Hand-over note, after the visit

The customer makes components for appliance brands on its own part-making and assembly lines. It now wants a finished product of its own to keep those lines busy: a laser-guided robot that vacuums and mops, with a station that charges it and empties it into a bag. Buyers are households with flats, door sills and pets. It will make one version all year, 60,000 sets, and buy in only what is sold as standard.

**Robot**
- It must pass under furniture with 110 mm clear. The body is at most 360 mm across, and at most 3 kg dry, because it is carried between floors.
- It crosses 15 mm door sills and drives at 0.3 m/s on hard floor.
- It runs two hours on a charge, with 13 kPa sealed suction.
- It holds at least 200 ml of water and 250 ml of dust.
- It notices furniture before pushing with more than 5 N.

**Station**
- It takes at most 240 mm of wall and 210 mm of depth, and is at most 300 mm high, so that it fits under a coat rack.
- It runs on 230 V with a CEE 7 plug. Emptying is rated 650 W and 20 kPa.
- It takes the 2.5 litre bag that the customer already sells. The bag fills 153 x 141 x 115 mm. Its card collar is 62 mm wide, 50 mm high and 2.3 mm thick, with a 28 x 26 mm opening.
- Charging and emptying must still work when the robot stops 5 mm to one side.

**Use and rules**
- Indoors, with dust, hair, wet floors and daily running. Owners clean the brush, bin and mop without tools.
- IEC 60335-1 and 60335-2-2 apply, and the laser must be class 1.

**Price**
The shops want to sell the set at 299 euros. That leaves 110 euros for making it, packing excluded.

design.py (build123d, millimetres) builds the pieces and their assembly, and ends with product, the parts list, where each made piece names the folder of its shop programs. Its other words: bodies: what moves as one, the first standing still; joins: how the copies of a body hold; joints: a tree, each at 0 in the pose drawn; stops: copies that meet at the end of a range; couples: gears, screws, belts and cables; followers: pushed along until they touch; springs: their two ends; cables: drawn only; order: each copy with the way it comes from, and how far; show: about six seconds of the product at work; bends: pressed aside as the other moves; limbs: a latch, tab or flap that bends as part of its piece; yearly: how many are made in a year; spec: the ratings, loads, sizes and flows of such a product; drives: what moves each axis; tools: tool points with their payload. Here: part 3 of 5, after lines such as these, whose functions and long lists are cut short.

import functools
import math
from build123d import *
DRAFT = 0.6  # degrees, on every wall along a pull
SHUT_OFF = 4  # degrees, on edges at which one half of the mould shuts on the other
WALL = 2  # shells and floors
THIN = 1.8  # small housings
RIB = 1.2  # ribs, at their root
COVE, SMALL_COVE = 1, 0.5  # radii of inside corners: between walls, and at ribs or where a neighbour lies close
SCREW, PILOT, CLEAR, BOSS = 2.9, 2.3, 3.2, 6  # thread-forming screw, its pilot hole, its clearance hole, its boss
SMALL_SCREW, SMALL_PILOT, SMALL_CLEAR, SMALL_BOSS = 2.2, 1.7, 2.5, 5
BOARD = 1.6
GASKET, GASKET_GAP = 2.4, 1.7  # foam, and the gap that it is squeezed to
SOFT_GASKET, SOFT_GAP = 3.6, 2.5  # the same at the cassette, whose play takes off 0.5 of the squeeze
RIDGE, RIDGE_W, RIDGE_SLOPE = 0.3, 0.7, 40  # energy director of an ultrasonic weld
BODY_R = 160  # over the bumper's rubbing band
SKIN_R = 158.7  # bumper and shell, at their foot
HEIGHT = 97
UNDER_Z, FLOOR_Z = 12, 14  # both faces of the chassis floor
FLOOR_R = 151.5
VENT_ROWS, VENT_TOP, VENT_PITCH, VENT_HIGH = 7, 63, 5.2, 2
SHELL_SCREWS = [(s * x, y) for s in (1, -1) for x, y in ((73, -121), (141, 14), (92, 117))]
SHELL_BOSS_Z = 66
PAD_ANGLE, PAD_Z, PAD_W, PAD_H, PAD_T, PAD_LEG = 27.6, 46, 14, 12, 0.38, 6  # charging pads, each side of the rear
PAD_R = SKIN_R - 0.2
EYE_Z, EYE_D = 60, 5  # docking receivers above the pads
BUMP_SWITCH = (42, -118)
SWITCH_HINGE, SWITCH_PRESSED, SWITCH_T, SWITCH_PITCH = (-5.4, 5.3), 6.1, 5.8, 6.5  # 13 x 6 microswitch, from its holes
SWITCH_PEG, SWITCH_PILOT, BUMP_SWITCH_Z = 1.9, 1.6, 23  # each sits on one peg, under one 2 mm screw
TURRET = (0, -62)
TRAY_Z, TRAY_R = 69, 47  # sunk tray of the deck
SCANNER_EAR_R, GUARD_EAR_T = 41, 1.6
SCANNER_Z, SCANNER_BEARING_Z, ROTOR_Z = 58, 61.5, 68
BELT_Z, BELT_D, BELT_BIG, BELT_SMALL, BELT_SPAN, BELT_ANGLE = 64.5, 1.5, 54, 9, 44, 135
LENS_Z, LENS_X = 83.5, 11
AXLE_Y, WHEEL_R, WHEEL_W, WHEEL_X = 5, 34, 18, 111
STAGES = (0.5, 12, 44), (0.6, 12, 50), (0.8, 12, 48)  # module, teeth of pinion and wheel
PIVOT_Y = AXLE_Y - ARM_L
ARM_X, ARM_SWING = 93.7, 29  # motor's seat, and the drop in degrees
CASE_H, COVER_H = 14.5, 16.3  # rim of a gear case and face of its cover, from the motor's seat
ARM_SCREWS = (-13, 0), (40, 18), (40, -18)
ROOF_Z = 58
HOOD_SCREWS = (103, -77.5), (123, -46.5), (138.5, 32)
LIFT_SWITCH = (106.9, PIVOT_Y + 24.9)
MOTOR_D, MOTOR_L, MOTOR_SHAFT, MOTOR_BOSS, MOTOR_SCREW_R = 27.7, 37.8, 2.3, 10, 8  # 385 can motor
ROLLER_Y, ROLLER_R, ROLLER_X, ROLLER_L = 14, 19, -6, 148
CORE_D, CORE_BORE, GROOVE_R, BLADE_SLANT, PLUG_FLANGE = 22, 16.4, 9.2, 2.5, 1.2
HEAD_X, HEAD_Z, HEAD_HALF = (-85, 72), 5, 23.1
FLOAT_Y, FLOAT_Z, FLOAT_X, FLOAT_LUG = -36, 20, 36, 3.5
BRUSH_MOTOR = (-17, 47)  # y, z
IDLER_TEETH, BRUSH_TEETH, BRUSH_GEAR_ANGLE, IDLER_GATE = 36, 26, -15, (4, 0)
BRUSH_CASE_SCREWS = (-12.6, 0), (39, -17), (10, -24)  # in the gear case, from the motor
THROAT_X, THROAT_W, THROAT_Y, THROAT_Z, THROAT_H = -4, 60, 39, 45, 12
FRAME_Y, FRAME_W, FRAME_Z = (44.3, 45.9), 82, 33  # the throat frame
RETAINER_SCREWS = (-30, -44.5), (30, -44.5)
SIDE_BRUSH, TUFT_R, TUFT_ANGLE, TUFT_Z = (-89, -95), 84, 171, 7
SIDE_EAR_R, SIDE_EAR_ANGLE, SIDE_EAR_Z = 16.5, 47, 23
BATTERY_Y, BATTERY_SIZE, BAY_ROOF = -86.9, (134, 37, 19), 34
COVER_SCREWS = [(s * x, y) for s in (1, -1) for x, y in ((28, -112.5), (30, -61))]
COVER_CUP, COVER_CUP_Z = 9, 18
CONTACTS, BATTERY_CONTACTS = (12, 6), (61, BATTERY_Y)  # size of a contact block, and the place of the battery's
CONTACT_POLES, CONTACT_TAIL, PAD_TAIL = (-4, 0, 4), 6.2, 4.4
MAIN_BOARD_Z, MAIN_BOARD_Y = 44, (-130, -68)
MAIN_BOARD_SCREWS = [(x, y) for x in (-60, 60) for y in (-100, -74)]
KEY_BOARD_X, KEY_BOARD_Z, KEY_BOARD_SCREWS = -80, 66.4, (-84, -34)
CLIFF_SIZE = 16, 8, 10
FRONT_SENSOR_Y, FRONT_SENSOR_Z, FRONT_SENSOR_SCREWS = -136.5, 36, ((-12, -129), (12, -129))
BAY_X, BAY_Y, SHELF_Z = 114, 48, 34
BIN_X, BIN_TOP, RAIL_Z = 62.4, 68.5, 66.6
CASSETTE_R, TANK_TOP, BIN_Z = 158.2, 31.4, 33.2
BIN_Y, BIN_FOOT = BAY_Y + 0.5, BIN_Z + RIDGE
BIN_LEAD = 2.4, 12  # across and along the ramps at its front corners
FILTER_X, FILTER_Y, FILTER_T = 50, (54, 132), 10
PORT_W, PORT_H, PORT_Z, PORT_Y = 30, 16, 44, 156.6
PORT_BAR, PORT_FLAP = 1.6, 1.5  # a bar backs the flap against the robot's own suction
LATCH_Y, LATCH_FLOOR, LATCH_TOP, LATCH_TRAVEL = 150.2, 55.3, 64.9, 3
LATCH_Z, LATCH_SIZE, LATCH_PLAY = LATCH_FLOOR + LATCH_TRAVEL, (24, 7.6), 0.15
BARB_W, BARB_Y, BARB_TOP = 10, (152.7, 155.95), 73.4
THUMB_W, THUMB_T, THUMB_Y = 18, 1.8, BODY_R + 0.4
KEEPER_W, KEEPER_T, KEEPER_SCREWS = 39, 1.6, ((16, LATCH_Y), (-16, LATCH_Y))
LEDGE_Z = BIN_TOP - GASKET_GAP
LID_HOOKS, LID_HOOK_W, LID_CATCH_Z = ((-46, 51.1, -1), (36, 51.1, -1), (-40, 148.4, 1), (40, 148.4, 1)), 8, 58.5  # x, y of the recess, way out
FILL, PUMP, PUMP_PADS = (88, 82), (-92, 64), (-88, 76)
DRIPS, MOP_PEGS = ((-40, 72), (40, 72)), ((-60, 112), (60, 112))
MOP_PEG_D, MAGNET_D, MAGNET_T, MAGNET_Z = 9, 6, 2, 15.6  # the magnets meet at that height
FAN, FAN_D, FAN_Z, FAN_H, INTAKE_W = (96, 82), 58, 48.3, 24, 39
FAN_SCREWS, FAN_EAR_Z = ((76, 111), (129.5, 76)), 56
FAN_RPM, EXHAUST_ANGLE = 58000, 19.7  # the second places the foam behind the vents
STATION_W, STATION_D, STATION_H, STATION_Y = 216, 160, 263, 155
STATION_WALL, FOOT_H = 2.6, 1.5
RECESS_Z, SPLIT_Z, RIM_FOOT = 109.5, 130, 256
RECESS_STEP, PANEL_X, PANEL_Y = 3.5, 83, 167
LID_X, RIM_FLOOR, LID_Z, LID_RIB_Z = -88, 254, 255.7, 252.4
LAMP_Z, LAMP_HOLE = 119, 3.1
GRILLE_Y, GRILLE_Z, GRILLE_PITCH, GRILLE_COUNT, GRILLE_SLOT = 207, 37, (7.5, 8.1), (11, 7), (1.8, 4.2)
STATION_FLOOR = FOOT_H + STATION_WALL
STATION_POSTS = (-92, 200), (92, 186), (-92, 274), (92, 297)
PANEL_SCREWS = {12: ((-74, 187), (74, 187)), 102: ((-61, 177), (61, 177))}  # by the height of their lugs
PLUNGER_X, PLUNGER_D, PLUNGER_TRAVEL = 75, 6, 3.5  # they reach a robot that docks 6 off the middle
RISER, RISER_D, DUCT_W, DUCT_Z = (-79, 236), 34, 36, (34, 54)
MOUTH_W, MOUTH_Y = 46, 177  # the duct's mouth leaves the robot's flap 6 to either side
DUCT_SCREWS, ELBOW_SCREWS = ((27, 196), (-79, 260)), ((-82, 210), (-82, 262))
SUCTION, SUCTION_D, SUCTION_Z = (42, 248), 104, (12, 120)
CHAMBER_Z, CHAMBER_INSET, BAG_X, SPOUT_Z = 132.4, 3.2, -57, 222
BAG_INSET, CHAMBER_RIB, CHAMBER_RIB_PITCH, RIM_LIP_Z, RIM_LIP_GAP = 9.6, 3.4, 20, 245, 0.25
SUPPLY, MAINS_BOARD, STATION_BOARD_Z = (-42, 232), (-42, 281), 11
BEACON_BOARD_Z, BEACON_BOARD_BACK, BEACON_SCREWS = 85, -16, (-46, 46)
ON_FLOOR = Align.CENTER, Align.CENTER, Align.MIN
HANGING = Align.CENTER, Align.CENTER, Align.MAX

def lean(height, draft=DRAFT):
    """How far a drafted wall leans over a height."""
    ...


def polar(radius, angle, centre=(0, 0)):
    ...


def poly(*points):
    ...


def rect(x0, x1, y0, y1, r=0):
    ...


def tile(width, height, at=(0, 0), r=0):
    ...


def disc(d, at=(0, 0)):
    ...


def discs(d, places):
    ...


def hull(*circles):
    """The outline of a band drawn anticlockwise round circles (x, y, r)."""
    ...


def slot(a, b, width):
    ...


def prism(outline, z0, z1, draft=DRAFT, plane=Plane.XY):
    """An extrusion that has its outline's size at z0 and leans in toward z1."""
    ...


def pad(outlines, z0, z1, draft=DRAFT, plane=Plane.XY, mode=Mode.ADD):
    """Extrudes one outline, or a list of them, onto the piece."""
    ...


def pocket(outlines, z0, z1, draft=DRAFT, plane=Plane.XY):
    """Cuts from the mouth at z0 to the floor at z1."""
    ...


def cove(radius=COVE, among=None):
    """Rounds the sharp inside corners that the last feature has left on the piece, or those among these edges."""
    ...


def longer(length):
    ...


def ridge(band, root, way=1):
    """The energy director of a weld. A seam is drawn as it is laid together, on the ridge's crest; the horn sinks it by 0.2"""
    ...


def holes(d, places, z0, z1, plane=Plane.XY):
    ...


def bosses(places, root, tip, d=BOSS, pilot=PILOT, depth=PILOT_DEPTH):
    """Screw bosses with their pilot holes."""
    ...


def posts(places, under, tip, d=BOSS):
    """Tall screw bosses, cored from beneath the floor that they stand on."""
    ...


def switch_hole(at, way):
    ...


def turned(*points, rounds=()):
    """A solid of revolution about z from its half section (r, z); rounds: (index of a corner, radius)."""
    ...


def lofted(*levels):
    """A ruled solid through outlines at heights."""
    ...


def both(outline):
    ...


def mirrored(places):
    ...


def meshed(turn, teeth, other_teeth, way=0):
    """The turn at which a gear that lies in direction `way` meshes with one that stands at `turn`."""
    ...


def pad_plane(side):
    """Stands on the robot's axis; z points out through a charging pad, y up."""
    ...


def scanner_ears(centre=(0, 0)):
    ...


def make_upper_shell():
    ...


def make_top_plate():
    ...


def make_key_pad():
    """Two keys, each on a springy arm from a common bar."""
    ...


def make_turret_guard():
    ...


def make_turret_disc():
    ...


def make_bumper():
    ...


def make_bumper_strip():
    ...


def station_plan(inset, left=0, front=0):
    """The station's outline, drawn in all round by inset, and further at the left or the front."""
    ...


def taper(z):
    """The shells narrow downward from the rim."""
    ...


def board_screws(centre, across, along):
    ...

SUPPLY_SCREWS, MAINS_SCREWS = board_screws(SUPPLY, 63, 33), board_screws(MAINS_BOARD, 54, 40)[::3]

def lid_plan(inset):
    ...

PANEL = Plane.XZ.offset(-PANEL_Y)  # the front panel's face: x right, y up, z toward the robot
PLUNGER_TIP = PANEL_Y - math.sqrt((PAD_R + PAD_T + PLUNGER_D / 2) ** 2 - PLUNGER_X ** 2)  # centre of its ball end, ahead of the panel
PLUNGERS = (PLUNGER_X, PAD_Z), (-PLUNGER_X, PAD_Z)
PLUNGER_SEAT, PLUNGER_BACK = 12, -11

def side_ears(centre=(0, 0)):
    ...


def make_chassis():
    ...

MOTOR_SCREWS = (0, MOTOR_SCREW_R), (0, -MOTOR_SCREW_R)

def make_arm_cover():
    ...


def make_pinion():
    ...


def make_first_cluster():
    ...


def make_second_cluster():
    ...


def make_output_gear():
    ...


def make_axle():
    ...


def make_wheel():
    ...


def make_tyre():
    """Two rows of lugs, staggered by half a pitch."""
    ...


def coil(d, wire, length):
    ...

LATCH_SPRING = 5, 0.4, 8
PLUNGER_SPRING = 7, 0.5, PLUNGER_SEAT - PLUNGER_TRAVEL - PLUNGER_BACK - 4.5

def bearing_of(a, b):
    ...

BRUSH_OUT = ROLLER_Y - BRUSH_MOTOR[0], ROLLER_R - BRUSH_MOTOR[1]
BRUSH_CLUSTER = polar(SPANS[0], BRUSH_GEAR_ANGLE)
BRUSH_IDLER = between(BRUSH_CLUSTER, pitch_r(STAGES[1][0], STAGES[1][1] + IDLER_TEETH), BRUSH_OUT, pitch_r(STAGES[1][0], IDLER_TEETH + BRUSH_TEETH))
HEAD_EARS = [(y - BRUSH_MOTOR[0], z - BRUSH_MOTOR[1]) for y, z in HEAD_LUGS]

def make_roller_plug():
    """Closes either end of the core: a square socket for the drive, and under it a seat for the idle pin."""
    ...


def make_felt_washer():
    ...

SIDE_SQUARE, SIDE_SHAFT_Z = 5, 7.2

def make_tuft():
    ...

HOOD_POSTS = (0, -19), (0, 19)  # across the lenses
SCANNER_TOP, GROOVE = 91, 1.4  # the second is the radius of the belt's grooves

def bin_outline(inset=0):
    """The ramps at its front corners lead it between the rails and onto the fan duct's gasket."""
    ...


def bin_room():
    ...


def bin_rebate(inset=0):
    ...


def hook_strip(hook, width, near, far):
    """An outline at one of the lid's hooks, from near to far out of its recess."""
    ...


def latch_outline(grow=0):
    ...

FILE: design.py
def keeper_outline(grow=0):
    return tile(KEEPER_W + 2 * grow, LATCH_SIZE[1] + 2 * grow, (0, LATCH_Y), 1 + grow)


def thumb_notch():
    """Opens the bin's wall for the latch's thumb piece."""
    return prism(rect(-THUMB_W / 2 - 0.4, THUMB_W / 2 + 0.4, LATCH_Y, BODY_R), BIN_TOP, LATCH_TOP - THUMB_T - LATCH_TRAVEL - SMALL_COVE)


def make_bin():
    with BuildPart() as dustbin:
        pad(bin_outline(), BIN_TOP, BIN_FOOT)
        pad(both(rect(BIN_X - BIN_LEAD[0] - 1, BIN_X + 3.6, BIN_Y + 1, 142)), RAIL_Z, BIN_TOP, 0)  # flanges that run on the rails
        add(bin_room(), mode=Mode.SUBTRACT)
        cove(SMALL_COVE)
        pocket(bin_rebate(), BIN_TOP, LEDGE_Z, 0)  # for the lid's gasket
        filter_slot = tile(FILTER_T + 0.4, FILTER_Y[1] - FILTER_Y[0] + 0.6, (FILTER_X, sum(FILTER_Y) / 2))
        pocket([bin_rebate(3), filter_slot], LEDGE_Z, LEDGE_Z - THIN, 0)
        guides = rect(FILTER_X - 7, BIN_X, BIN_Y, FILTER_Y[1] + 2.2) & bin_outline(1)
        guides -= [filter_slot, rect(0, 70, FILTER_Y[0] + 3, FILTER_Y[1] - 3), rect(FILTER_X + 7, 70, FAN[1], FILTER_Y[1])]
        guides -= [rect(FILTER_X - 5.2, FILTER_X - THIN / 2, 0, FILTER_Y[0]), rect(FILTER_X + THIN / 2, 70, 0, FILTER_Y[0] + 3 - THIN)]  # a rib is left as its front stop
        pad(guides, LEDGE_Z, BIN_FOOT)  # the filter's guides wall off the clean side
        for x, y, way in LID_HOOKS:  # recesses with a catch each
            pad(hook_strip((x, y, way), LID_HOOK_W + 4.2, -THIN, 7) & bin_outline(1), LEDGE_Z, LID_CATCH_Z - 5.6)
            pocket(hook_strip((x, y, way), LID_HOOK_W + 0.8, 0.7, 9), BIN_TOP, LID_CATCH_Z - 1, 0)
            pocket(tile(LID_HOOK_W + 0.5, 4, (x, LID_CATCH_Z - 2)), -y - way * 6, -y, plane=Plane.XZ)
        near, far = FAN[1] - INTAKE_W / 2 + 3, FAN[1] + INTAKE_W / 2 - 3
        window = poly((BIN_X - 3, near), (BIN_X + 1, near), (BIN_X + 1, far), (BIN_X - 0.2, far), (BIN_X - 1.5, far - 4), (BIN_X - 3, far - 4))
        pocket(window, SHELF_Z + WALL, SHELF_Z + WALL + INTAKE_H, 0)  # clean air out; its rear edge is a ramp for the gasket
        pocket(tile(THROAT_W, THROAT_H, (THROAT_X, THROAT_Z), 2), -BAY_Y, -BAY_Y - 4, 0, Plane.XZ)  # dirty air in
        pocket(tile(PORT_W + 6, PORT_H + 12, (0, PORT_Z - 0.5), 2), -BODY_R, -PORT_Y, 0, Plane.XZ)  # seat of the emptying flap
        pocket(both(rect(PORT_BAR / 2, PORT_W / 2, PORT_Z - PORT_H / 2, PORT_Z + PORT_H / 2, 2)), -BODY_R, 3 - PORT_Y, 0, Plane.XZ)
        pad(keeper_outline(2), BIN_TOP, LATCH_TOP - THIN)  # pocket of the latch and its keeper
        pad(latch_outline(2), LATCH_TOP, LATCH_FLOOR - THIN)
        pad(discs(SMALL_BOSS, KEEPER_SCREWS), LATCH_TOP, LATCH_TOP - 7.4)
        pocket(keeper_outline(0.3), BIN_TOP, LATCH_TOP)
        pocket(latch_outline(LATCH_PLAY + lean(LATCH_TRAVEL)), LATCH_TOP, LATCH_FLOOR)
        holes(SMALL_PILOT, KEEPER_SCREWS, LATCH_TOP, LATCH_TOP - 6)
        add(thumb_notch(), mode=Mode.SUBTRACT)
        pad(disc(3.6, (0, LATCH_Y)), LATCH_FLOOR, LATCH_FLOOR + 2.5, 0)
    return dustbin.part


def hook_windows(far=0.85):
    return [hook_strip(hook, LID_HOOK_W, -0.7, far) for hook in LID_HOOKS]


def make_bin_lid():
    """Four hooks hold it on its gasket; a fingernail frees the rear two."""
    tip = LID_CATCH_Z - 2.4
    section = (0.85, BIN_TOP), (2.15, BIN_TOP), (2, tip), (1.1, tip), (0.1, LID_CATCH_Z - 0.5), (0.1, LID_CATCH_Z), (0.75, LID_CATCH_Z)
    with BuildPart() as lid:
        pad(bin_outline(), BIN_TOP, BIN_TOP + THIN, 0)
        pad([rect(x - RIB / 2, x + RIB / 2, BIN_Y + 10, LATCH_Y - 11.4) for x in (-46, -24, -2, 20, 38)], BIN_TOP, BIN_TOP - 3, 0)
        pocket([rect(-THUMB_W / 2 - 0.4, THUMB_W / 2 + 0.4, BARB_Y[0] - 0.5, BODY_R + 2, 1), *hook_windows()], BIN_TOP, BIN_TOP + THIN, 0)
        for x, y, way in LID_HOOKS:
            add(prism(poly(*[(y + way * u, z) for u, z in section]), -90, 90, 0, Plane.YZ) & prism(tile(LID_HOOK_W, 9, (x, y)), BIN_TOP, tip, SHUT_OFF))
    return lid.part


def make_bin_gasket():
    """Seals the lid all round, and the top of the filter."""
    with BuildPart() as gasket:
        pad(bin_rebate(0.3) - (bin_rebate(4) & rect(-BIN_X, FILTER_X - 7.4, 0, 200)), 0, GASKET, 0)
    return gasket.part


def make_latch():
    """A sprung slider: its barb stands behind the shell's rim. A thumb presses its ledge down, and draws the cassette out by the ledge's lip."""
    front, back = BARB_Y
    barb = poly((front, LATCH_TOP), (back, LATCH_TOP), (back, BARB_TOP), (back - 0.6, BARB_TOP), (front + 0.1, BIN_TOP + 2.3))
    with BuildPart() as latch:
        pad(latch_outline(), LATCH_TOP, LATCH_Z)
        pad(rect(-THUMB_W / 2, THUMB_W / 2, LATCH_Y, THUMB_Y, 1), LATCH_TOP - THUMB_T, LATCH_TOP, 0)
        add(prism(barb, -BARB_W, BARB_W, 0, Plane.YZ) & prism(rect(-BARB_W / 2, BARB_W / 2, front - 1, back), LATCH_TOP, BARB_TOP))
        pocket(both(tile(6, 4.6, (7.4, LATCH_Y))), LATCH_Z, LATCH_FLOOR + LATCH_SPRING[2])
        cove(SMALL_COVE, latch.edges().filter_by(longer(2.5)))
        pad(rect(1 - THUMB_W / 2, THUMB_W / 2 - 1, THUMB_Y - 1.2, THUMB_Y), LATCH_TOP, LATCH_TOP + 1, 10)
        pocket(disc(5.6, (0, LATCH_Y)), LATCH_Z, LATCH_FLOOR + LATCH_SPRING[2])
    return latch.part


def make_latch_keeper():
    """Screwed over the latch's shoulders: it stays in the bin when the lid is off."""
    with BuildPart() as keeper:
        with BuildSketch(Plane.XY.offset(LATCH_TOP)):
            add(keeper_outline())
            add(rect(-THUMB_W / 2, THUMB_W / 2, BARB_Y[0] - SMALL_COVE - 0.2, BODY_R, 0.5), mode=Mode.SUBTRACT)
            add(discs(SMALL_CLEAR, KEEPER_SCREWS), mode=Mode.SUBTRACT)
        extrude(amount=KEEPER_T)
    return keeper.part


def make_latch_spring():
    return coil(*LATCH_SPRING)


def make_inlet_flap():
    with BuildPart() as flap:
        pad(tile(THROAT_W + 4, THROAT_H + 8, (0, 2), 1.5), 0, 0.5, 0)
    return flap.part


def make_emptying_flap():
    with BuildPart() as flap:
        pad(tile(PORT_W + 4, PORT_H + 6.6, (0, 1.2), 1.5), 0, PORT_FLAP, 0)
    return flap.part


MOP_Z = 4


def mop_outline(inset=0):
    face = rect(inset - 110, 110 - inset, BAY_Y + 6 + inset, 200) & disc(2 * (FLOOR_R - inset))
    return face.fillet_2d(8 - inset, face.vertices())


def make_mop_carrier():
    with BuildPart() as carrier:
        pad(mop_outline(), UNDER_Z, MOP_Z)
        pocket(mop_outline(1.6), UNDER_Z, MOP_Z + 1.6)
        cove()
        pad([rect(x - 0.6, x + 0.6, 0, 200) & mop_outline(1) for x in (-80, -20, 20, 80)], MOP_Z + 1, UNDER_Z - 2)
        pad(discs(MOP_PEG_D + 1, MOP_PEGS), MOP_Z + 1, UNDER_Z)
        pad(discs(MOP_PEG_D, MOP_PEGS), UNDER_Z, MAGNET_Z)  # the pegs take the drag, and magnets in them the weight
        pocket(discs(MOP_PEG_D - 2.6, MOP_PEGS), MOP_Z, MAGNET_Z - MAGNET_T - 1.4)
        holes(MAGNET_D + 0.15, MOP_PEGS, MAGNET_Z - MAGNET_T, MAGNET_Z)
        holes(8, DRIPS, MOP_Z, UNDER_Z)
    return carrier.part


def make_mop_cloth():
    with BuildPart() as cloth:
        pad(mop_outline(-1), 0, MOP_Z - 0.8, 0)  # its pile stands 1 higher until the floor squeezes it
    return cloth.part


def make_hook_tape():
    with BuildPart() as tape:
        pad(tile(110, 16), MOP_Z - 0.8, MOP_Z, 0)
    return tape.part


# Air path of the robot

DUCT_MOUTH = BIN_X - 0.1 + SOFT_GAP
FAN_INLET, INTAKE_TOP = 28, FAN_Z - 2
INTAKE_H = INTAKE_TOP - THIN - SHELF_Z - WALL


def intake_outline(inset=0):
    return rect(DUCT_MOUTH - 2 * inset, FAN[0], FAN[1] - INTAKE_W / 2 + inset, FAN[1] + INTAKE_W / 2 - inset) + disc(INTAKE_W - 2 * inset, FAN)


def make_fan_duct():
    foot, top = SHELF_Z + WALL, INTAKE_TOP
    with BuildPart() as duct:
        pad(intake_outline(), foot, top)
        pocket(intake_outline(THIN), foot, top - THIN)
        cove()
        pad([rect(DUCT_MOUTH, DUCT_MOUTH + THIN, FAN[1] + way * (INTAKE_W / 2 - 3), FAN[1] + way * (INTAKE_W / 2 - 1)) for way in (1, -1)], top - THIN, foot)  # flange, as wide as the gasket
        pad(tile(THIN, INTAKE_W - 0.4, (DUCT_MOUTH + THIN / 2 + lean(top - foot), FAN[1])), top, top + 3 - THIN, 0)
        holes(FAN_INLET, [FAN], top - THIN, top)
    return duct.part


def make_fan_gasket():
    with BuildPart() as gasket:
        pad(disc(INTAKE_W - 1) - disc(FAN_INLET), 0, 2.8, 0)
    return gasket.part


def make_duct_gasket():
    with BuildPart() as gasket:
        pad(rect(-INTAKE_W / 2, INTAKE_W / 2, -2.4, INTAKE_H + 3) - rect(3 - INTAKE_W / 2, INTAKE_W / 2 - 3, 0, INTAKE_H), 0, SOFT_GASKET, 0)
    return gasket.part


def make_exhaust_foam():
    """Lines the vents, clear of the fan's mouth."""
    with BuildPart() as foam:
        pad(tile(36, 36, r=2), 0, 5, 0)
    return foam.part


# Inside the station

def duct_outline(grow=0):
    """From the nozzle's wide mouth, round the motor, to the foot of the riser."""
    half, knee = DUCT_W / 2 + grow, (0, 190)
    left = (MOUTH_W / 2 + grow, PANEL_Y - 1 + min(grow, THIN) / THIN), (MOUTH_W / 2 + grow, MOUTH_Y + grow / 5), (half - 1, knee[1] + 3)
    return poly(*left, (0, knee[1] + 3), (-MOUTH_W / 2 - grow, knee[1] + 3), *[(-x, y) for x, y in left[1::-1]]) + slot(knee, RISER, 2 * half)


def make_duct_tray():
    low, high = DUCT_Z
    with BuildPart() as tray:
        pad(duct_outline(THIN), high - RIDGE, low - THIN)
        pad([slot(at, to, 8) for at, to in zip(DUCT_SCREWS, ((0, DUCT_SCREWS[0][1]), RISER))], low - THIN, low, 0)
        pocket(duct_outline(), high, low)
        cove(among=tray.edges(Select.LAST).group_by(Axis.Z)[0])
        ridge((duct_outline((THIN + RIDGE_W) / 2) - duct_outline((THIN - RIDGE_W) / 2)) & rect(-200, 200, PANEL_Y + 0.2, 400), high - RIDGE)
        holes(CLEAR, DUCT_SCREWS, low - THIN, low)
    return tray.part


def make_duct_cover():
    high = DUCT_Z[1]
    with BuildPart() as cover:
        pad(duct_outline(THIN), high, high + THIN, 0)
        pad(disc(RISER_D + 1, RISER), high, CHAMBER_Z + 4)  # riser
        pad(disc(DUCT_W - 0.3, RISER) - disc(RISER_D - 2.6, RISER), high, high - 1.5, 0)  # locates it for welding
        pocket(disc(RISER_D - 2.6, RISER), high, CHAMBER_Z + 4)
    return cover.part


def nozzle_form(*levels):
    return lofted(*[(tile(MOUTH_W + 2 + 2 * grow, DUCT_Z[1] - DUCT_Z[0] + 2 + 2 * grow, (0, PORT_Z), 2 + grow), z) for grow, z in levels])


NOZZLE_OUTSIDE = (2.4, 0), (2.4, 6.5), (6.6, 12.5)


def make_nozzle_seal():
    """A flared lip, hollowed to the robot's round, which folds back under about 2.5 N; z points toward the robot."""
    with BuildPart() as seal:
        add(nozzle_form(*NOZZLE_OUTSIDE))
        add(nozzle_form((0, 0), (0, 4), (1.3, 6.5), (5.5, 12.5)), mode=Mode.SUBTRACT)
        pocket(disc(2 * CASSETTE_R - 1.8, (0, PANEL_Y)), -70, 0, 0, Plane.XZ)
    return seal.part


def chamber_plan(inset=0):
    return station_plan(CHAMBER_INSET + inset)


CHAMBER_TOP = RIM_FLOOR - WALL - GASKET_GAP
CHAMBER_FLOOR = CHAMBER_Z - WALL

def make_bag_chamber():
    floor = CHAMBER_FLOOR + WALL
    with BuildPart() as chamber:
        pad(chamber_plan(), CHAMBER_TOP, CHAMBER_FLOOR)
        fillet(chamber.edges().group_by(Axis.Z)[0], COVE + WALL)
        pocket(chamber_plan(STATION_WALL), CHAMBER_TOP, floor)
        cove()
        middle = STATION_Y + STATION_D / 2
        upright = [tile(CHAMBER_RIB, STATION_D, (x, middle)) for x in range(-62, 80, CHAMBER_RIB_PITCH)]
        upright += [tile(40, CHAMBER_RIB, (STATION_W / 2, middle + k * CHAMBER_RIB_PITCH)) for k in range(-2, 3)]
        wall = prism(chamber_plan(1), CHAMBER_TOP, floor) - prism(station_plan(BAG_INSET - 0.2 - 2 * lean(60)), CHAMBER_TOP, floor)
        add([prism(rib, floor, RIM_LIP_Z - 1) & wall for rib in upright])  # they stiffen the walls, and keep the bag off them
        across = [rect(-120, 120, y - 0.7, y + 0.7) for y in range(190, 290, 30)]
        along = [rect(x - 0.7, x + 0.7, STATION_Y, STATION_Y + STATION_D) for x in range(-52, 90, 30)]
        under = station_plan(13) - disc(70, SUCTION) - disc(RISER_D + 8, RISER) - discs(18, STATION_POSTS)
        pad([rib & under for rib in across + along], CHAMBER_FLOOR, CHAMBER_FLOOR - 6.6)  # they carry the suction
        bed = (chamber_plan(2) & rect(BAG_X + 3, 120, 0, 400)) - tile(84, 84, SUCTION) - discs(10, STATION_POSTS)
        pad([rib & bed for rib in across], floor, floor + 5)  # the bag lies on these, clear of the filter
        pad(tile(86, 86, SUCTION, 6) - tile(83, 83, SUCTION, 4.5), floor, floor + 3, 0)  # frame of the outlet filter
        holes(5, [SUCTION] + [polar(r, a, SUCTION) for r, step in ((7.2, 60), (14.4, 30), (21.6, 20)) for a in range(0, 360, step)], CHAMBER_FLOOR, floor)
        pad(disc(72, SUCTION) - disc(68.4, SUCTION), CHAMBER_FLOOR, CHAMBER_FLOOR - 6.6)  # centres the motor's seal
        holes(RISER_D, [RISER], CHAMBER_FLOOR, floor)
        posts(ELBOW_SCREWS, CHAMBER_FLOOR, RAILS_Z, 8)
        pad(discs(BOSS + 0.4, STATION_POSTS), floor, floor + 4.8)  # blind bosses, for screws from under the station
        bosses(STATION_POSTS, CHAMBER_FLOOR, SPLIT_Z - 1.8, BOSS + 0.4, depth=7.9)
        holes(2.6, [BAG_LEAD], CHAMBER_FLOOR, floor)  # sealed round the leads with hot melt
    return chamber.part


BAG_LEAD, BAG_FEELER, RAILS_Z, ELBOW_Z = (-70, 198), (RISER[1] - 26, SPOUT_Z), SPOUT_Z - 22, CHAMBER_Z + GASKET_GAP


def elbow_outline(grow):
    """Round on the riser's side, square toward the bag."""
    (x, y), r = RISER, RISER_D / 2 + grow
    return disc(2 * r, RISER) + rect(x, x + r - 0.4, y - r, y + r)


def make_inlet_elbow():
    """Leads the riser into the bag, whose collar slides down between two rails."""
    y, face_x = RISER[1], BAG_X - 2.4
    rails = rect(face_x - 2.4, BAG_X + 2.4, y - 34.2, y + 34.2) - rect(face_x, BAG_X + 0.1, y - 31.6, y + 31.6) - rect(face_x, BAG_X + 3, y - 28, y + 28)
    with BuildPart() as elbow:
        pad(elbow_outline(2.3), RAILS_Z, SPOUT_Z + 18)
        pad(rails, RAILS_Z, SPOUT_Z + 22)
        cove(SMALL_COVE)
        pad(elbow_outline(2.3), RAILS_Z, ELBOW_Z)
        pad([slot(at, RISER, 8) for at in ELBOW_SCREWS], RAILS_Z, RAILS_Z + WALL, 0)
        pocket(elbow_outline(0.1), ELBOW_Z, SPOUT_Z + 16)
        cove()
        pocket(tile(28, 26, (y, SPOUT_Z), 6), face_x + 1, face_x - 5, plane=Plane.YZ)
        holes(CLEAR, ELBOW_SCREWS, RAILS_Z, RAILS_Z + WALL)
        holes(3, [BAG_FEELER], face_x - 3, face_x + 1, Plane.YZ)
    return elbow.part


def make_chamber_gasket():
    with BuildPart() as gasket:
        pad(chamber_plan(-0.4) - chamber_plan(STATION_WALL + 0.1), 0, GASKET, 0)
    return gasket.part


def make_riser_gasket():
    """Lies under the elbow's foot and hugs the riser."""
    with BuildPart() as gasket:
        pad(elbow_outline(2.4) - disc(RISER_D - 2, RISER), 0, GASKET, 0)
    return gasket.part


def make_lid_seal():
    with BuildPart() as seal:
        pad(lid_plan(1.6) - lid_plan(5.6), 0, GASKET, 0)
    return seal.part


def make_outlet_filter():
    with BuildPart() as foam:
        pad(tile(84, 84, r=5), 0, 3, 0)
    return foam.part


def make_silencer_foam():
    with BuildPart() as foam:
        pad(tile(82, 60, r=3), 0, 6, 0)
    return foam.part


def make_motor_seal():
    r, high = SUCTION_D / 2, CHAMBER_FLOOR - SUCTION_Z[1]
    with BuildPart() as seal:
        add(turned((26, high + 1.4), (34, high + 1.4), (34, high - 4), (30, high - 4), (30, 3), (r + 3, 3), (r + 3, -8), (r - 0.4, -8), (r - 0.4, 0), (26, 0)))
    return seal.part


def make_motor_cushion():
    with BuildPart() as cushion:
        add(turned((8, 0), (21.4, 0), (22.4, 1), (22.4, 14), (17, 14), (17, 16), (11.6, 16), (11.6, SUCTION_Z[0] - STATION_FLOOR), (8, SUCTION_Z[0] - STATION_FLOOR)))
    return cushion.part


PLUNGER_TAIL = PLUNGER_BACK + 3 + PLUNGER_TRAVEL
PLUNGER_COLLAR = 9


def plunger_section():
    r, collar = PLUNGER_D / 2, PLUNGER_SEAT - PLUNGER_TRAVEL  # the docked robot presses it half way in
    ball = [(r * math.sin(math.radians(a)), PLUNGER_TIP + r * math.cos(math.radians(a))) for a in range(90, -1, -15)]
    return [(0, PLUNGER_TAIL), (2.6, PLUNGER_TAIL), (2.8, PLUNGER_TAIL + 0.3), (2.8, collar - 1.5), (PLUNGER_COLLAR / 2, collar - 1.5), (PLUNGER_COLLAR / 2, collar), (r, collar), *ball]


def make_plunger():
    """A charging pin with a ball end, in the front panel's frame."""
    section = plunger_section()
    with BuildPart() as plunger:
        with BuildSketch(Plane.XZ):
            with BuildLine():
                Polyline(section[-1], *section[:8])
                ThreePointArc(section[7], section[10], section[-1])
            make_face()
        revolve(axis=Axis.Z)
    return plunger.part


def make_plunger_spring():
    return coil(*PLUNGER_SPRING)


def make_plunger_cap():
    with BuildPart() as cap:
        pad(disc(12.6), PLUNGER_BACK - 1.8, PLUNGER_BACK - RIDGE, 0)
        pad(disc(9.85), PLUNGER_BACK - RIDGE, PLUNGER_BACK + 3)
        chamfer(cap.edges().group_by(Axis.Z)[-1], 0.4)
        ridge(disc(11.4 + RIDGE_W) - disc(11.4 - RIDGE_W), PLUNGER_BACK - RIDGE)
        holes(3, [(0, 0)], PLUNGER_BACK - 2, PLUNGER_BACK + 3)
    return cap.part


# Circuit boards, bare

MAIN_BOARD_OUTLINE = (-66, MAIN_BOARD_Y[1]), (-66, -112), (-48, MAIN_BOARD_Y[0]), (48, MAIN_BOARD_Y[0]), (66, -112), (66, MAIN_BOARD_Y[1])
KEY_BOARD_OUTLINE = (KEY_BOARD_X - 9, -101), (KEY_BOARD_X + 9, -101), (KEY_BOARD_X + 9, -29), (KEY_BOARD_X - 9, -29)
BEACON_BOARD_OUTLINE = (-51, -16), (51, -16), (51, 16), (-51, 16)
MAINS_BOARD_OUTLINE = (-32, -25), (32, -25), (32, 25), (-32, 25)
KEY_BOARD_HOLES = [(KEY_BOARD_X, y) for y in KEY_BOARD_SCREWS]
BEACON_BOARD_HOLES = [(x, 0) for x in BEACON_SCREWS]
MAINS_BOARD_HOLES = [(x - MAINS_BOARD[0], y - MAINS_BOARD[1]) for x, y in MAINS_SCREWS]
MAIN_PLUGS = {  # x, y, turn
    "battery": (60, -87, 90), "left wheel": (52, -79, 90), "right wheel": (-52, -79, 90), "main brush": (43, -89, 90), "side brush": (-60, -108, 90),
    "fan": (43.5, -77, 90), "scanner": (-44, -77, 90), "left sensors": (38, -125, 0), "right sensors": (-38, -125, 0), "front sensor": (14.6, -119, 0),
    "keys": (-61, -87, 90), "speaker": (60, -108, 90), "pump": (-52, -95, 90), "left rear": (52, -106, 90), "right rear": (-52, -106.6, 90)}
PLUG_PITCH = {"ZH": 1.5, "PH": 2, "EH": 2.5, "XH": 2.5, "VH": 3.96}  # JST series: plugs that differ in their pin-out differ in series or number of poles
MAIN_SERIES = {"battery": "VH", "fan": "XH", "right rear": "EH", "scanner": "ZH", "front sensor": "ZH", "speaker": "ZH"}  # the others are PH
KEY_PLUG = KEY_BOARD_X + 1.5, -93.5
BEACON_PLUGS = {"supply": (-24, -9), "relay": (-36, -9), "contacts": (24, -9), "lamp": (12, 9), "bag": (-36, 9)}
BEACON_SERIES = {"supply": "XH", "relay": "PH", "contacts": "PH", "lamp": "ZH", "bag": "ZH"}
MAINS_PLUGS = {"cord": (-20, 18), "supply": (-18, -9.5), "motor": (0, -18.5), "relay": (16, 19)}


def circuit_board(outline, places, d):
    with BuildPart() as board:
        with BuildSketch():
            add(poly(*outline))
            with Locations(*places):
                Circle(d / 2, mode=Mode.SUBTRACT)
        extrude(amount=BOARD)
    return board.part


def make_main_board():
    return circuit_board(MAIN_BOARD_OUTLINE, MAIN_BOARD_SCREWS, CLEAR)


def make_key_board():
    return circuit_board(KEY_BOARD_OUTLINE, KEY_BOARD_HOLES, 2.7)


def make_beacon_board():
    return circuit_board(BEACON_BOARD_OUTLINE, BEACON_BOARD_HOLES, 2.7)


def make_mains_board():
    return circuit_board(MAINS_BOARD_OUTLINE, MAINS_BOARD_HOLES, CLEAR)


# Bought parts

@functools.cache
def make_screw(d, length, head, high, point):
    """A pan head screw with a cross recess; the shank points to -z."""
    tip = [(0.1 * d, -length), (d / 2, 0.8 * d - length)] if point else [(0.38 * d, -length), (d / 2, 0.12 * d - length)]
    with BuildPart() as screw:
        add(turned((0, -length), *tip, (d / 2, 0), (head / 2, 0), (head / 2, 0.5 * high), (0.33 * head, high), (0, high)))
        with Locations((0, 0, high)):
            Box(0.5 * head, 0.12 * head, 0.6 * high, align=HANGING, mode=Mode.SUBTRACT)
            Box(0.12 * head, 0.5 * head, 0.6 * high, align=HANGING, mode=Mode.SUBTRACT)
    return screw.part


@functools.cache
def make_dowel(d, length):
    with BuildPart() as dowel:
        Cylinder(d / 2, length, align=ON_FLOOR)
        chamfer(dowel.edges().filter_by(GeomType.CIRCLE), d / 10)
    return dowel.part


@functools.cache
def make_ring(bore, outside, length):
    with BuildPart() as ring:
        Cylinder(outside / 2, length, align=ON_FLOOR)
        Cylinder(bore / 2, length, align=ON_FLOOR, mode=Mode.SUBTRACT)
    return ring.part


def make_disc_magnet():
    with BuildPart() as magnet:
        Cylinder(MAGNET_D / 2, MAGNET_T, align=ON_FLOOR)
        chamfer(magnet.edges().filter_by(GeomType.CIRCLE), 0.2)
    return magnet.part


def make_e_clip():
    with BuildPart() as clip:
        with BuildSketch():
            Circle(3.5)
            Circle(1.6, mode=Mode.SUBTRACT)
            Polygon((1, 0), (1, -1.35), (4, -1.7), (4, 1.7), (1, 1.35), align=None, mode=Mode.SUBTRACT)
        extrude(amount=0.6)
    return clip.part


def can_motor(d, length, boss, boss_high, shaft, screws, thread, tabs):
    """A brushed motor's can, front face on z = 0, with its end cap and terminals."""
    with BuildPart() as motor:
        Cylinder(d / 2, 0.85 * length, align=HANGING)
        fillet(motor.edges().group_by(Axis.Z)[-1], 0.9)
        Cylinder(d / 2 - 0.5, length, align=HANGING)
        Cylinder(boss / 2, boss_high, align=ON_FLOOR)
        with Locations((-d / 3, 0, -length), (d / 3, 0, -length)):
            Box(0.4, d / 10, tabs, align=HANGING)
        holes(shaft + 0.06, [(0, 0)], boss_high, -length)
        holes(thread, screws, 0, -3.5)
    return motor.part


def make_motor():
    return can_motor(MOTOR_D, MOTOR_L, MOTOR_BOSS, 2, MOTOR_SHAFT, MOTOR_SCREWS, 2.5, 3)


def make_motor_shaft(rear=0):
    with BuildPart() as shaft:
        pad(disc(MOTOR_SHAFT), -MOTOR_L - rear, 12, 0)
        chamfer(shaft.edges().group_by(Axis.Z)[-1], 0.2)
    return shaft.part


def make_encoder_board():
    """Soldered on the motor's terminals, with its Hall sensors and its socket."""
    back = -MOTOR_L - 3
    with BuildPart() as board:
        pad(disc(26) - disc(5), back, back - 1.2, 0)
        pad([tile(4, 1.5, (0, -8.2)), tile(1.5, 4, (-8.2, 0)), tile(12, 3.4, (0, 9.4))], back - 1.2, back - 4.6, 0)
    return board.part


def make_scanner_motor():
    return can_motor(24.4, 12.3, 6, 1.2, 2, [(0, -8.5), (0, 8.5)], 2, 2.5)


def make_scanner_shaft():
    with BuildPart() as shaft:
        pad(disc(2), -12, 8, 0)
    return shaft.part


def make_belt():
    """A round belt from the scanner's axis to a pulley on +x."""
    path = hull((0, 0, BELT_BIG / 2), (BELT_SPAN, 0, BELT_SMALL / 2)).outer_wire()
    with BuildPart() as belt:
        with BuildSketch(Plane(origin=path @ 0, z_dir=path % 0)):
            Circle(BELT_D / 2)
        sweep(path=path)
    return belt.part


def make_ranging_core():
    """Laser, lens and line sensor on their board; they look along +x."""
    foot = ROTOR_Z + WALL
    with BuildPart() as core:
        pad(rect(-16, 16, -15.6, 15.6, 3), foot, foot + 1.2, 0)
        pad(rect(0, 12.6, -15, 15, 1), foot + 1.2, LENS_Z + 4.4, 0)
        pad(discs(6.4, [(y, LENS_Z) for y in (-LENS_X, LENS_X)]), 12.6, 20, 0, Plane.YZ)
        pad(disc(3), foot, foot - 2.4, 0)  # sends the ranges down the axis
    return core.part


def make_data_receiver():
    """The fixed half of the scanner's optical link: a photodiode on the axis, over its amplifier."""
    with BuildPart() as receiver:
        pad(tile(6, 22), SCANNER_Z - 1, SCANNER_Z, 0)
        add(turned((0, SCANNER_Z), (2.5, SCANNER_Z), (2.5, SCANNER_Z + 7.6), (0, SCANNER_Z + 7.6), rounds=[(2, 2)]))
    return receiver.part


def make_light_barrier():
    with BuildPart() as barrier:
        pad(tile(10, 7), SCANNER_Z - 1, SCANNER_Z, 0)
        pad(tile(7, 4), SCANNER_Z, SCANNER_Z + 8, 0)
        pocket(tile(3, 5), SCANNER_BEARING_Z + 0.8, SCANNER_Z + 8, 0)
    return barrier.part


def make_side_gearmotor():
    with BuildPart() as unit:
        pad(disc(27), FLOOR_Z + 0.5, 33, 0)  # gearbox
        pad([slot((0, 0), at, 5.4) for at in side_ears()], SIDE_EAR_Z, SIDE_EAR_Z + WALL, 0)
        pad(disc(10), FLOOR_Z + 0.5, UNDER_Z, 0)
        pad(disc(24.4), 33, 46, 0)  # motor
        pad([tile(0.4, 2.4, (x, 0)) for x in (-8, 8)], 46, 49, 0)
        holes(SMALL_CLEAR, side_ears(), SIDE_EAR_Z, SIDE_EAR_Z + WALL)
        holes(7.3, [(0, 0)], UNDER_Z, 24)
    return unit.part


def make_side_shaft():
    with BuildPart() as shaft:
        pad(disc(7.2), UNDER_Z - 0.6, 23.9, 0)
        pad(tile(SIDE_SQUARE, SIDE_SQUARE), UNDER_Z - 0.6, SIDE_SHAFT_Z, 0)
        holes(2, [(0, 0)], SIDE_SHAFT_Z, SIDE_SHAFT_Z + 6)
    return shaft.part


FAN_EARS = [(x - FAN[0], y - FAN[1]) for x, y in FAN_SCREWS]
SNOUT = 33, -22  # mouth of the fan, from its axis


def make_fan():
    """Scroll, motor and driver of the blower."""
    r, top = FAN_D / 2, FAN_Z + FAN_H - 4
    with BuildPart() as fan:
        pad(disc(FAN_D), FAN_Z, top, 0)
        fillet(fan.edges().filter_by(GeomType.CIRCLE), 4)
        pad(rect(0, SNOUT[0], -r + 0.5, SNOUT[1] + 7.5), FAN_Z + 2, top - 2, 0)
        pad([slot((0, 0), at, 7) for at in FAN_EARS], FAN_EAR_Z, FAN_EAR_Z + WALL, 0)
        pad([disc(34)], top, top + 1.6, 0)
        pad([disc(12), tile(5, 10, (-12, 0))], top + 1.6, FAN_Z + FAN_H, 0)
        pocket([disc(FAN_D - 5), rect(0, SNOUT[0], -r + 2.5, SNOUT[1] + 6)], FAN_Z + 3.4, top - 3.4, 0)
        holes(FAN_INLET - 2, [(0, 0)], FAN_Z, FAN_Z + 4)
        holes(3.06, [(0, 0)], top - 4, top + 2)
        holes(CLEAR, FAN_EARS, FAN_EAR_Z, FAN_EAR_Z + WALL)
    return fan.part


def impeller(d, low, high, blades):
    """A back plate at `high` with swept blades toward `low`."""
    pad(disc(d), high, high - 1.2, 0)
    pad([slot(polar(0.2 * d, a), polar(0.48 * d, a + 48), 1) for a in range(0, 360, 360 // blades)], high - 1, low, 0)


def make_fan_impeller():
    with BuildPart() as rotor:
        impeller(46, FAN_Z + 5, FAN_Z + 15.6, 9)
        pad(disc(3), FAN_Z + 10, FAN_Z + FAN_H - 2.1, 0)
    return rotor.part


def make_suction_motor():
    """A through-flow vacuum motor: fan can on top, stator and brush bridge below."""
    low, high = SUCTION_Z
    r = SUCTION_D / 2
    with BuildPart() as motor:
        add(turned((0, low), (12, low), (12, low + 12), (30, low + 16), (36, low + 24), (36, high - 42), (r, high - 38), (r, high), (16, high), (16, high - 1.5),
                   (r - 1.5, high - 1.5), (r - 1.5, high - 26), (30, high - 28), (19, high - 44), (19, low + 20), (4.05, low + 20), (4.05, low + 4), (0, low + 4)))
        pad(tile(88, 14), low + 20, low + 32, 0)  # brush holders
        holes(38, [(0, 0)], low + 20, low + 32)
        pocket([tile(20, 12, (x, high - 40)) for x in (-12, 12)], -60, 60, 0, Plane.XZ)  # air outlets
    return motor.part


def make_suction_rotor():
    low, high = SUCTION_Z
    with BuildPart() as rotor:
        pad(disc(8), low + 4.1, high - 10, 0)
        pad(disc(37), low + 34, high - 46, 0)  # armature
        pad(disc(22), low + 22, low + 34, 0)  # commutator
        impeller(92, high - 4, high - 16, 9)
    return rotor.part


def make_switch():
    """Case and terminals of a 13 x 6 microswitch: broad side on z = 0, lever at +y."""
    with BuildPart() as case:
        pad(rect(-6.4, 6.4, -1.5, 5), 0, SWITCH_T, 0)
        chamfer(case.edges().filter_by(Axis.Z), 0.4)
        pad([rect(x - 0.25, x + 0.25, -5, -1.5) for x in (-5.08, 0, 5.08)], 2.3, 3.5, 0)
        holes(2.1, mirrored([(SWITCH_PITCH / 2, 0)]), 0, SWITCH_T)
        for z in (0, SWITCH_T - 1.2):
            pad(disc(1.9, SWITCH_HINGE), z, z + 1.2, 0)
        holes(1.3, [SWITCH_HINGE], 0, SWITCH_T)
    return case.part


def make_switch_lever():
    with BuildPart() as lever:
        pad(disc(1.2, SWITCH_HINGE), 0, SWITCH_T, 0)
        pad(Pos(*SWITCH_HINGE) * Rot(0, 0, 12.5) * rect(0, 10.8, -0.15, 0.15), 1.3, 4.5, 0)
    return lever.part


def block(width, depth, height, r=0):
    with BuildPart() as body:
        pad(tile(width, depth, r=r), 0, height, 0)
    return body.part


def make_battery():
    with BuildPart() as pack:
        Box(*BATTERY_SIZE, align=ON_FLOOR)
        fillet(pack.edges().filter_by(Axis.X), 8)
        pad([tile(6, 3, (BATTERY_CONTACTS[0], y)) for y in CONTACT_POLES], BATTERY_SIZE[2], BATTERY_SIZE[2] + 0.2, 0)
    return pack.part


def make_contact_pin():
    """A sprung pin, pressed in by half of its stroke, with a solder tail toward -y."""
    with BuildPart() as contact:
        pad(disc(1.6), -0.8, CONTACT_TAIL + 0.8, 0)
        fillet(contact.edges().group_by(Axis.Z)[0], 0.6)
        pad(tile(1, 1, (0, CONTACT_TAIL)), 0, CONTACTS[1] / 2, 0, Plane.XZ)
    return contact.part


def make_contact_block():
    """Snaps into a wall that lies on z = 0."""
    length, width = CONTACTS
    with BuildPart() as contacts:
        pad(tile(length, width), 0, 2 * WALL, 0)
        pad(tile(length + 2, width + 2), 0, -0.5, 0)
        holes(1.57, [(x, 0) for x in CONTACT_POLES], -0.5, 2 * WALL)
        pad([poly((way * width / 2, WALL + 0.05), (way * (width / 2 + 0.5), WALL + 0.05), (way * width / 2, WALL + 2)) for way in (1, -1)], -2, 2, 0, Plane.YZ)
    return contacts.part


def make_pad_block():
    with BuildPart() as holder:
        pad(tile(CONTACTS[0] + 2, CONTACTS[1]) - [tile(2.97, 4.37, (x, 0)) for x in CONTACT_POLES], 0, -2, 0)
    return holder.part


def make_contact_pad():
    with BuildPart() as contact:
        pad(tile(3, 4.4), 0, -2, 0)
        pad(tile(1, 1), -2, -PAD_TAIL, 0)
    return contact.part


def make_hose_tee():
    with BuildPart() as tee:
        pad(disc(2.4), 0, 6, 0)
        pad(disc(2.4, (0, 6)), -6, 6, 0, Plane.YZ)
        holes(1.2, [(0, 0)], 0, 6)
        holes(1.2, [(0, 6)], -6, 6, Plane.YZ)
    return tee.part


def make_bag_switch():
    """Its plunger points down, pressed in by the bag's collar."""
    with BuildPart() as switch:
        pad(tile(6, 20), 0, 4, 0)
        add(turned((0, 0), (1.1, 0), (1.1, -2.25), (0, -2.25), rounds=[(2, 0.9)]))
    return switch.part


def make_cliff_sensor():
    with BuildPart() as sensor:
        pad(tile(*CLIFF_SIZE[:2]), 0, CLIFF_SIZE[2], 0)
        pad(tile(12.6, 4.6), 0, -WALL, 0)
        pad(tile(7, 3.4), CLIFF_SIZE[2], CLIFF_SIZE[2] + 3, 0)
    return sensor.part


def make_front_sensor():
    """Line laser, camera and docking receiver, looking along -y."""
    ears = [(x, y - FRONT_SENSOR_Y) for x, y in FRONT_SENSOR_SCREWS]
    with BuildPart() as sensor:
        pad(tile(54, 7, r=1), 0, 20, 0)
        pad([slot((x, 0), (x, y), 6) for x, y in ears], 0, 1.6, 0)
        pad([disc(d, (x, 10)) for x, d in ((-22, 6), (0, 9), (22, 6))], 3.5, 4.3, 0, Plane.XZ)
        holes(SMALL_CLEAR, ears, 0, 1.6)
    return sensor.part


def make_receiver():
    """An infrared receiver in a round holder along z."""
    with BuildPart() as receiver:
        pad(disc(EYE_D), 0, 9, 0)
        fillet(receiver.edges().group_by(Axis.Z)[-1], 2)
    return receiver.part


def make_speaker():
    with BuildPart() as speaker:
        add(turned((12, 0), (14, 0), (14, 1.2), (11, 3.2), (6.75, 3.2), (6.75, 5), (0, 5), (0, 1.8), (5, 1.8)))
    return speaker.part


def make_pump():
    with BuildPart() as pump:
        pad(tile(22, 15.4, (-7, 0), 1), 0, 12, 0)  # motor
        pad(tile(13, 15.4, (10.5, 0), 2), 0, 13, 0)  # head
        pad(discs(2.4, [(-4, 8), (4, 8)]), 17, 20.5, 0, Plane.YZ)
    return pump.part


def make_filter():
    """Pleated grade 12 media behind a mesh, in a gasketed frame."""
    length, high = FILTER_Y[1] - FILTER_Y[0], LEDGE_Z - BIN_Z
    with BuildPart() as cartridge:
        pad(tile(FILTER_T, length), 0, high, 0)
        pocket(rect(3 - length / 2, length / 2 - 3, 2, high - 2), -FILTER_T / 2, FILTER_T / 2, 0, Plane.YZ)
        folds = [(3.5 if k % 2 else -3.5, 2.5 - length / 2 + k * (length - 5) / 24) for k in range(25)]
        pad(poly(*[(x - 0.5, y) for x, y in folds], *[(x + 0.5, y) for x, y in folds[::-1]]), 1, high - 1, 0)
    return cartridge.part


def make_bag():
    """A nonwoven bag with its card collar."""
    foot, top, y = CHAMBER_Z + 5, LID_RIB_Z - 0.2, RISER[1]

    def plan(inset):
        return rect(BAG_X + 2.6 + inset, STATION_W / 2 - BAG_INSET - inset, STATION_Y + BAG_INSET + inset, STATION_Y + STATION_D - BAG_INSET - inset, 14 - inset)

    with BuildPart() as bag:
        pad(plan(0), foot, top, 0)
        fillet(bag.edges().group_by(Axis.Z)[-1], 8)
        pad(tile(46, 36, (y, SPOUT_Z), 6), BAG_X, BAG_X + 2.8, 0, Plane.YZ)
        pad(tile(62, 50, (y, SPOUT_Z + 3), 2), BAG_X - 2.3, BAG_X, 0, Plane.YZ)
        room = prism(plan(0.8), foot + 0.8, top - 0.8, 0)
        add(room.fillet(7.2, room.edges().group_by(Axis.Z)[-1]), mode=Mode.SUBTRACT)
        pocket(tile(28, 26, (y, SPOUT_Z), 6), BAG_X - 3, BAG_X + 4, 0, Plane.YZ)
    return bag.part


def make_supply():
    with BuildPart() as supply:
        pad(tile(70, 40), 0, BOARD, 0)
        holes(CLEAR, board_screws((0, 0), 63, 33), 0, BOARD)
        pad([tile(20, 19, (2, 0)), disc(12.5, (-17, 6))], BOARD, 18, 0)  # transformer and reservoir
        pad([disc(8, (20, 6)), disc(8, (20, -5)), tile(10, 12, (-17, -8))], BOARD, 14, 0)
        pad([tile(6, 12, (-31, 0)), tile(6, 9, (31, 0))], BOARD, 10, 0)  # sockets
    return supply.part


def make_cord_bush():
    with BuildPart() as bush:
        add(turned((0, -9), (4.6, -9), (6, -2.8), (5.45, -2.8), (5.45, 0), (7, 0), (7, 6), (0, 6)))
        pocket([rect(-8, 8, 4.9, 8), rect(-8, 8, -8, -4.9)], -9, 0, 0)
        pocket(tile(6.2, 3.8, r=1.8), -9, 6, 0)
    return bush.part


def make_mains_plug():
    """CEE 7/17 contour plug: pins of 4.8 x 19, 19 apart, toward -z."""
    with BuildPart() as plug:
        pad(disc(36.6), 0, 4, 0)
        pad(tile(35, 16, r=7), 4, 34, 8)
        pad(disc(8), 34, 50, 0)
        pad(discs(4.8, [(-9.5, 0), (9.5, 0)]), 0, -19, 0)
        fillet(plug.edges().group_by(Axis.Z)[0], 2)
    return plug.part


def make_lamp():
    with BuildPart() as lamp:
        add(turned((0, 0), (1.9, 0), (1.9, 1), (1.5, 1), (1.5, 5.16), (0, 5.16), rounds=[(4, 1.35)]))
        pad([tile(0.5, 0.5, (x, 0)) for x in (-1.25, 1.25)], 0, -4, 0)
    return lamp.part


def make_foot():
    with BuildPart() as foot:
        Cone(5.6, 6, FOOT_H, align=ON_FLOOR)
    return foot.part


# Where the pieces sit

SIDES = {"left": 1, "right": -1}
UP, DOWN, REAR, FRONT, LEFT, RIGHT = [0, 0, 1], [0, 0, -1], [0, 1, 0], [0, -1, 0], [1, 0, 0], [-1, 0, 0]


def facing(at, way, x_dir=None):
    """The place whose z points along way."""
    return Plane(origin=at, x_dir=x_dir or (REAR if way[0] else LEFT), z_dir=way).location


def spun(at, turn):
    return Pos(*at) * Rot(0, 0, turn)


def switch_place(x, y, z, hinge):
    """A microswitch on its pegs, its lever to the front and hinged toward +x (1) or -x (-1)."""
    return Pos(x, y, z) * Rot(0, 0, 180) if hinge > 0 else Pos(x, y, z + SWITCH_T) * Rot(180, 0, 0)


ARMS = [facing((s * ARM_X, PIVOT_Y, WHEEL_R), (s, 0, 0)) for s in SIDES.values()]
GEARBOX = facing((HEAD_X[1], *BRUSH_MOTOR), LEFT)
SCANNER = Pos(*TURRET)
FIRST_TURN = meshed(0, *STAGES[0][1:])
SECOND_TURN = meshed(FIRST_TURN, *STAGES[1][1:])
OUTPUT_TURN = meshed(SECOND_TURN, *STAGES[2][1:])
CLUSTER_TURN = meshed(0, *STAGES[0][1:], BRUSH_GEAR_ANGLE)
IDLER_TURN = meshed(CLUSTER_TURN, STAGES[1][1], IDLER_TEETH, bearing_of(BRUSH_CLUSTER, BRUSH_IDLER))
ROLLER_TURN = meshed(IDLER_TURN, IDLER_TEETH, BRUSH_TEETH, bearing_of(BRUSH_IDLER, BRUSH_OUT))
ROLLER = Pos(ROLLER_X, ROLLER_Y, ROLLER_R) * Rot(ROLLER_TURN, 0, 0)
GROOVES = [ROLLER * Rot(a, 0, 0) * Pos(0, 0, GROOVE_R) * Rot(0, 0, BLADE_SLANT) * Rot(90, 0, 0) for a in range(0, 360, 90)]
CAP = facing((HEAD_X[0] + THIN + 0.3, ROLLER_Y, ROLLER_R), RIGHT, FRONT)
SWITCHES = [switch_place(s * BUMP_SWITCH[0], BUMP_SWITCH[1], BUMP_SWITCH_Z, -s) for s in SIDES.values()]
SWITCHES += [switch_place(s * LIFT_SWITCH[0], LIFT_SWITCH[1], ROOF_Z + THIN, s) for s in SIDES.values()]
PLUNGER_PLACES = [PANEL.location * Pos(*at) for at in PLUNGERS]
BEACON_BOARD = PANEL.location * Pos(0, BEACON_BOARD_Z, BEACON_BOARD_BACK - BOARD)
INLET_FLAP = Pos(THROAT_X, BIN_Y + THIN + lean(THROAT_Z - BIN_Z), THROAT_Z) * Rot(90 - DRAFT, 0, 0) * Pos(0, 0, -0.5)
EMPTYING_FLAP = facing((0, PORT_Y + PORT_FLAP, PORT_Z), FRONT)
EXHAUST = facing((*polar(SKIN_R - WALL - 0.5, EXHAUST_ANGLE), VENT_TOP - (VENT_ROWS - 1) * VENT_PITCH / 2), (*polar(-1, EXHAUST_ANGLE), 0), UP)
GRILLE_MIDDLE = GRILLE_Y + (GRILLE_COUNT[0] - 1) * GRILLE_PITCH[0] / 2, GRILLE_Z + (GRILLE_COUNT[1] - 1) * GRILLE_PITCH[1] / 2
SILENCER = Pos(STATION_W / 2 - STATION_WALL - taper(GRILLE_MIDDLE[1]), *GRILLE_MIDDLE) * Rot(0, DRAFT, 0) * facing((0, 0, 0), RIGHT)
THROAT = facing((THROAT_X, FRAME_Y[0], THROAT_Z), REAR)
BLOCKS = spun((*BATTERY_CONTACTS, BAY_ROOF), 90), Pos(*PUMP_PADS, SHELF_Z)
TEE = Pos(*DRIPS[0], UNDER_Z + THIN)
LAMP = facing((0, STATION_Y + taper(LAMP_Z) + STATION_WALL + 1, LAMP_Z), FRONT)
PAD_PLACES = [pad_plane(s).location * Pos(0, PAD_Z, PAD_R) for s in SIDES.values()]


def from_above(places, z):
    return [Pos(*at, z) for at in places]


def from_below(places, z):
    return [Pos(*at, z) * Rot(180, 0, 0) for at in places]


# Screws by the joint that they make
SCREWS = {  # 2.9 x 9.5
    "shell": from_below(SHELL_SCREWS, SHELL_BOSS_Z - WALL),
    "hoods": from_above(mirrored(HOOD_SCREWS), WHEEL_R + WALL),
    "retainer": from_above(RETAINER_SCREWS, FLOAT_Z + 1.6 + WALL),
    "battery cover": from_below(COVER_SCREWS, COVER_CUP_Z - THIN),
    "main board": from_above(MAIN_BOARD_SCREWS, MAIN_BOARD_Z + BOARD),
    "scanner": from_above(scanner_ears(TURRET), TRAY_Z + WALL + GUARD_EAR_T),
    "fan": from_above(FAN_SCREWS, FAN_EAR_Z + WALL),
    "panel": [place for z, places in PANEL_SCREWS.items() for place in from_above(places, z + WALL)],
    "duct": from_above(DUCT_SCREWS, DUCT_Z[0]),
    "station boards": from_above(SUPPLY_SCREWS + MAINS_SCREWS, STATION_BOARD_Z + BOARD),
    "chamber": from_below(STATION_POSTS, SPLIT_Z - 4),
    "elbow": from_above(ELBOW_SCREWS, RAILS_Z + WALL),
}
SMALL_SCREWS = {  # 2.2 x 6.5
    "left arm": [ARMS[0] * Pos(*at, COVER_H) for at in ARM_SCREWS],
    "right arm": [ARMS[1] * Pos(*at, COVER_H) for at in ARM_SCREWS],
    "brush cover": [GEARBOX * Pos(*at, COVER_H) for at in BRUSH_CASE_SCREWS],
    "brush case": [GEARBOX * Pos(*at, WALL) for at in HEAD_EARS],
    "scanner hood": [SCANNER * Rot(0, 0, 90) * Pos(*at, SCANNER_TOP) for at in HOOD_POSTS],
    "side gearmotor": from_above(side_ears(SIDE_BRUSH), SIDE_EAR_Z + WALL),
    "front sensor": from_above(FRONT_SENSOR_SCREWS, FRONT_SENSOR_Z + 1.6),
    "key board": from_below(KEY_BOARD_HOLES, KEY_BOARD_Z),
    "latch keeper": from_above(KEEPER_SCREWS, LATCH_TOP + KEEPER_T),
    "beacon board": [BEACON_BOARD * place for place in from_below(BEACON_BOARD_HOLES, 0)],
}

SWITCH_SCREWS = [Pos(*switch_hole(at, 1), z + SWITCH_T) for place, z in ((BUMP_SWITCH, BUMP_SWITCH_Z), (LIFT_SWITCH, ROOF_Z + THIN)) for at in mirrored([place])]


def every(screws):
    return [place for places in screws.values() for place in places]


def copies(name, *numbers):
    return [f"{name}-{k}" for k in numbers]


def screws_of(joint):
    name, table = ("Screw", SCREWS) if joint in SCREWS else ("Small screw", SMALL_SCREWS)
    joints = [key for key, places in table.items() for _ in places]
    return [f"{name}-{k + 1}" for k, key in enumerate(joints) if key == joint]


def point(place, x=0, y=0, z=0):
    return [round(v, 3) for v in (place * Pos(x, y, z)).position]


def way_of(place, x=0, y=0, z=1):
    return [round(v, 5) for v in (place * Pos(x, y, z)).position - place.position]


if __name__ == "__main__":
    screw, small_screw = make_screw(SCREW, 9.5, 5.5, 2.4, True), make_screw(SMALL_SCREW, 6.5, 4.2, 1.8, True)
    arm_cover, pinion, cluster, second, output = make_arm_cover(), make_pinion(), make_first_cluster(), make_second_cluster(), make_output_gear()
    axle, wheel, tyre, motor, encoder = make_axle(), make_wheel(), make_tyre(), make_motor(), make_encoder_board()
    switch, lever, plug, felt, tuft = make_switch(), make_switch_lever(), make_roller_plug(), make_felt_washer(), make_tuft()
    assembly = Compound(children=[
        make_chassis(),  # Chassis-1
        make_upper_shell(),  # Upper shell-1
        make_top_plate(),  # Top plate-1
        make_key_pad(),  # Key pad-1
        SCANNER * make_turret_guard(),  # Turret guard-1
        SCANNER * Pos(0, 0, HEIGHT - 1.4) * make_turret_disc(),  # Turret disc-1
        make_bumper(),  # Bumper-1
        make_bumper_strip(),  # Bumper strip-1
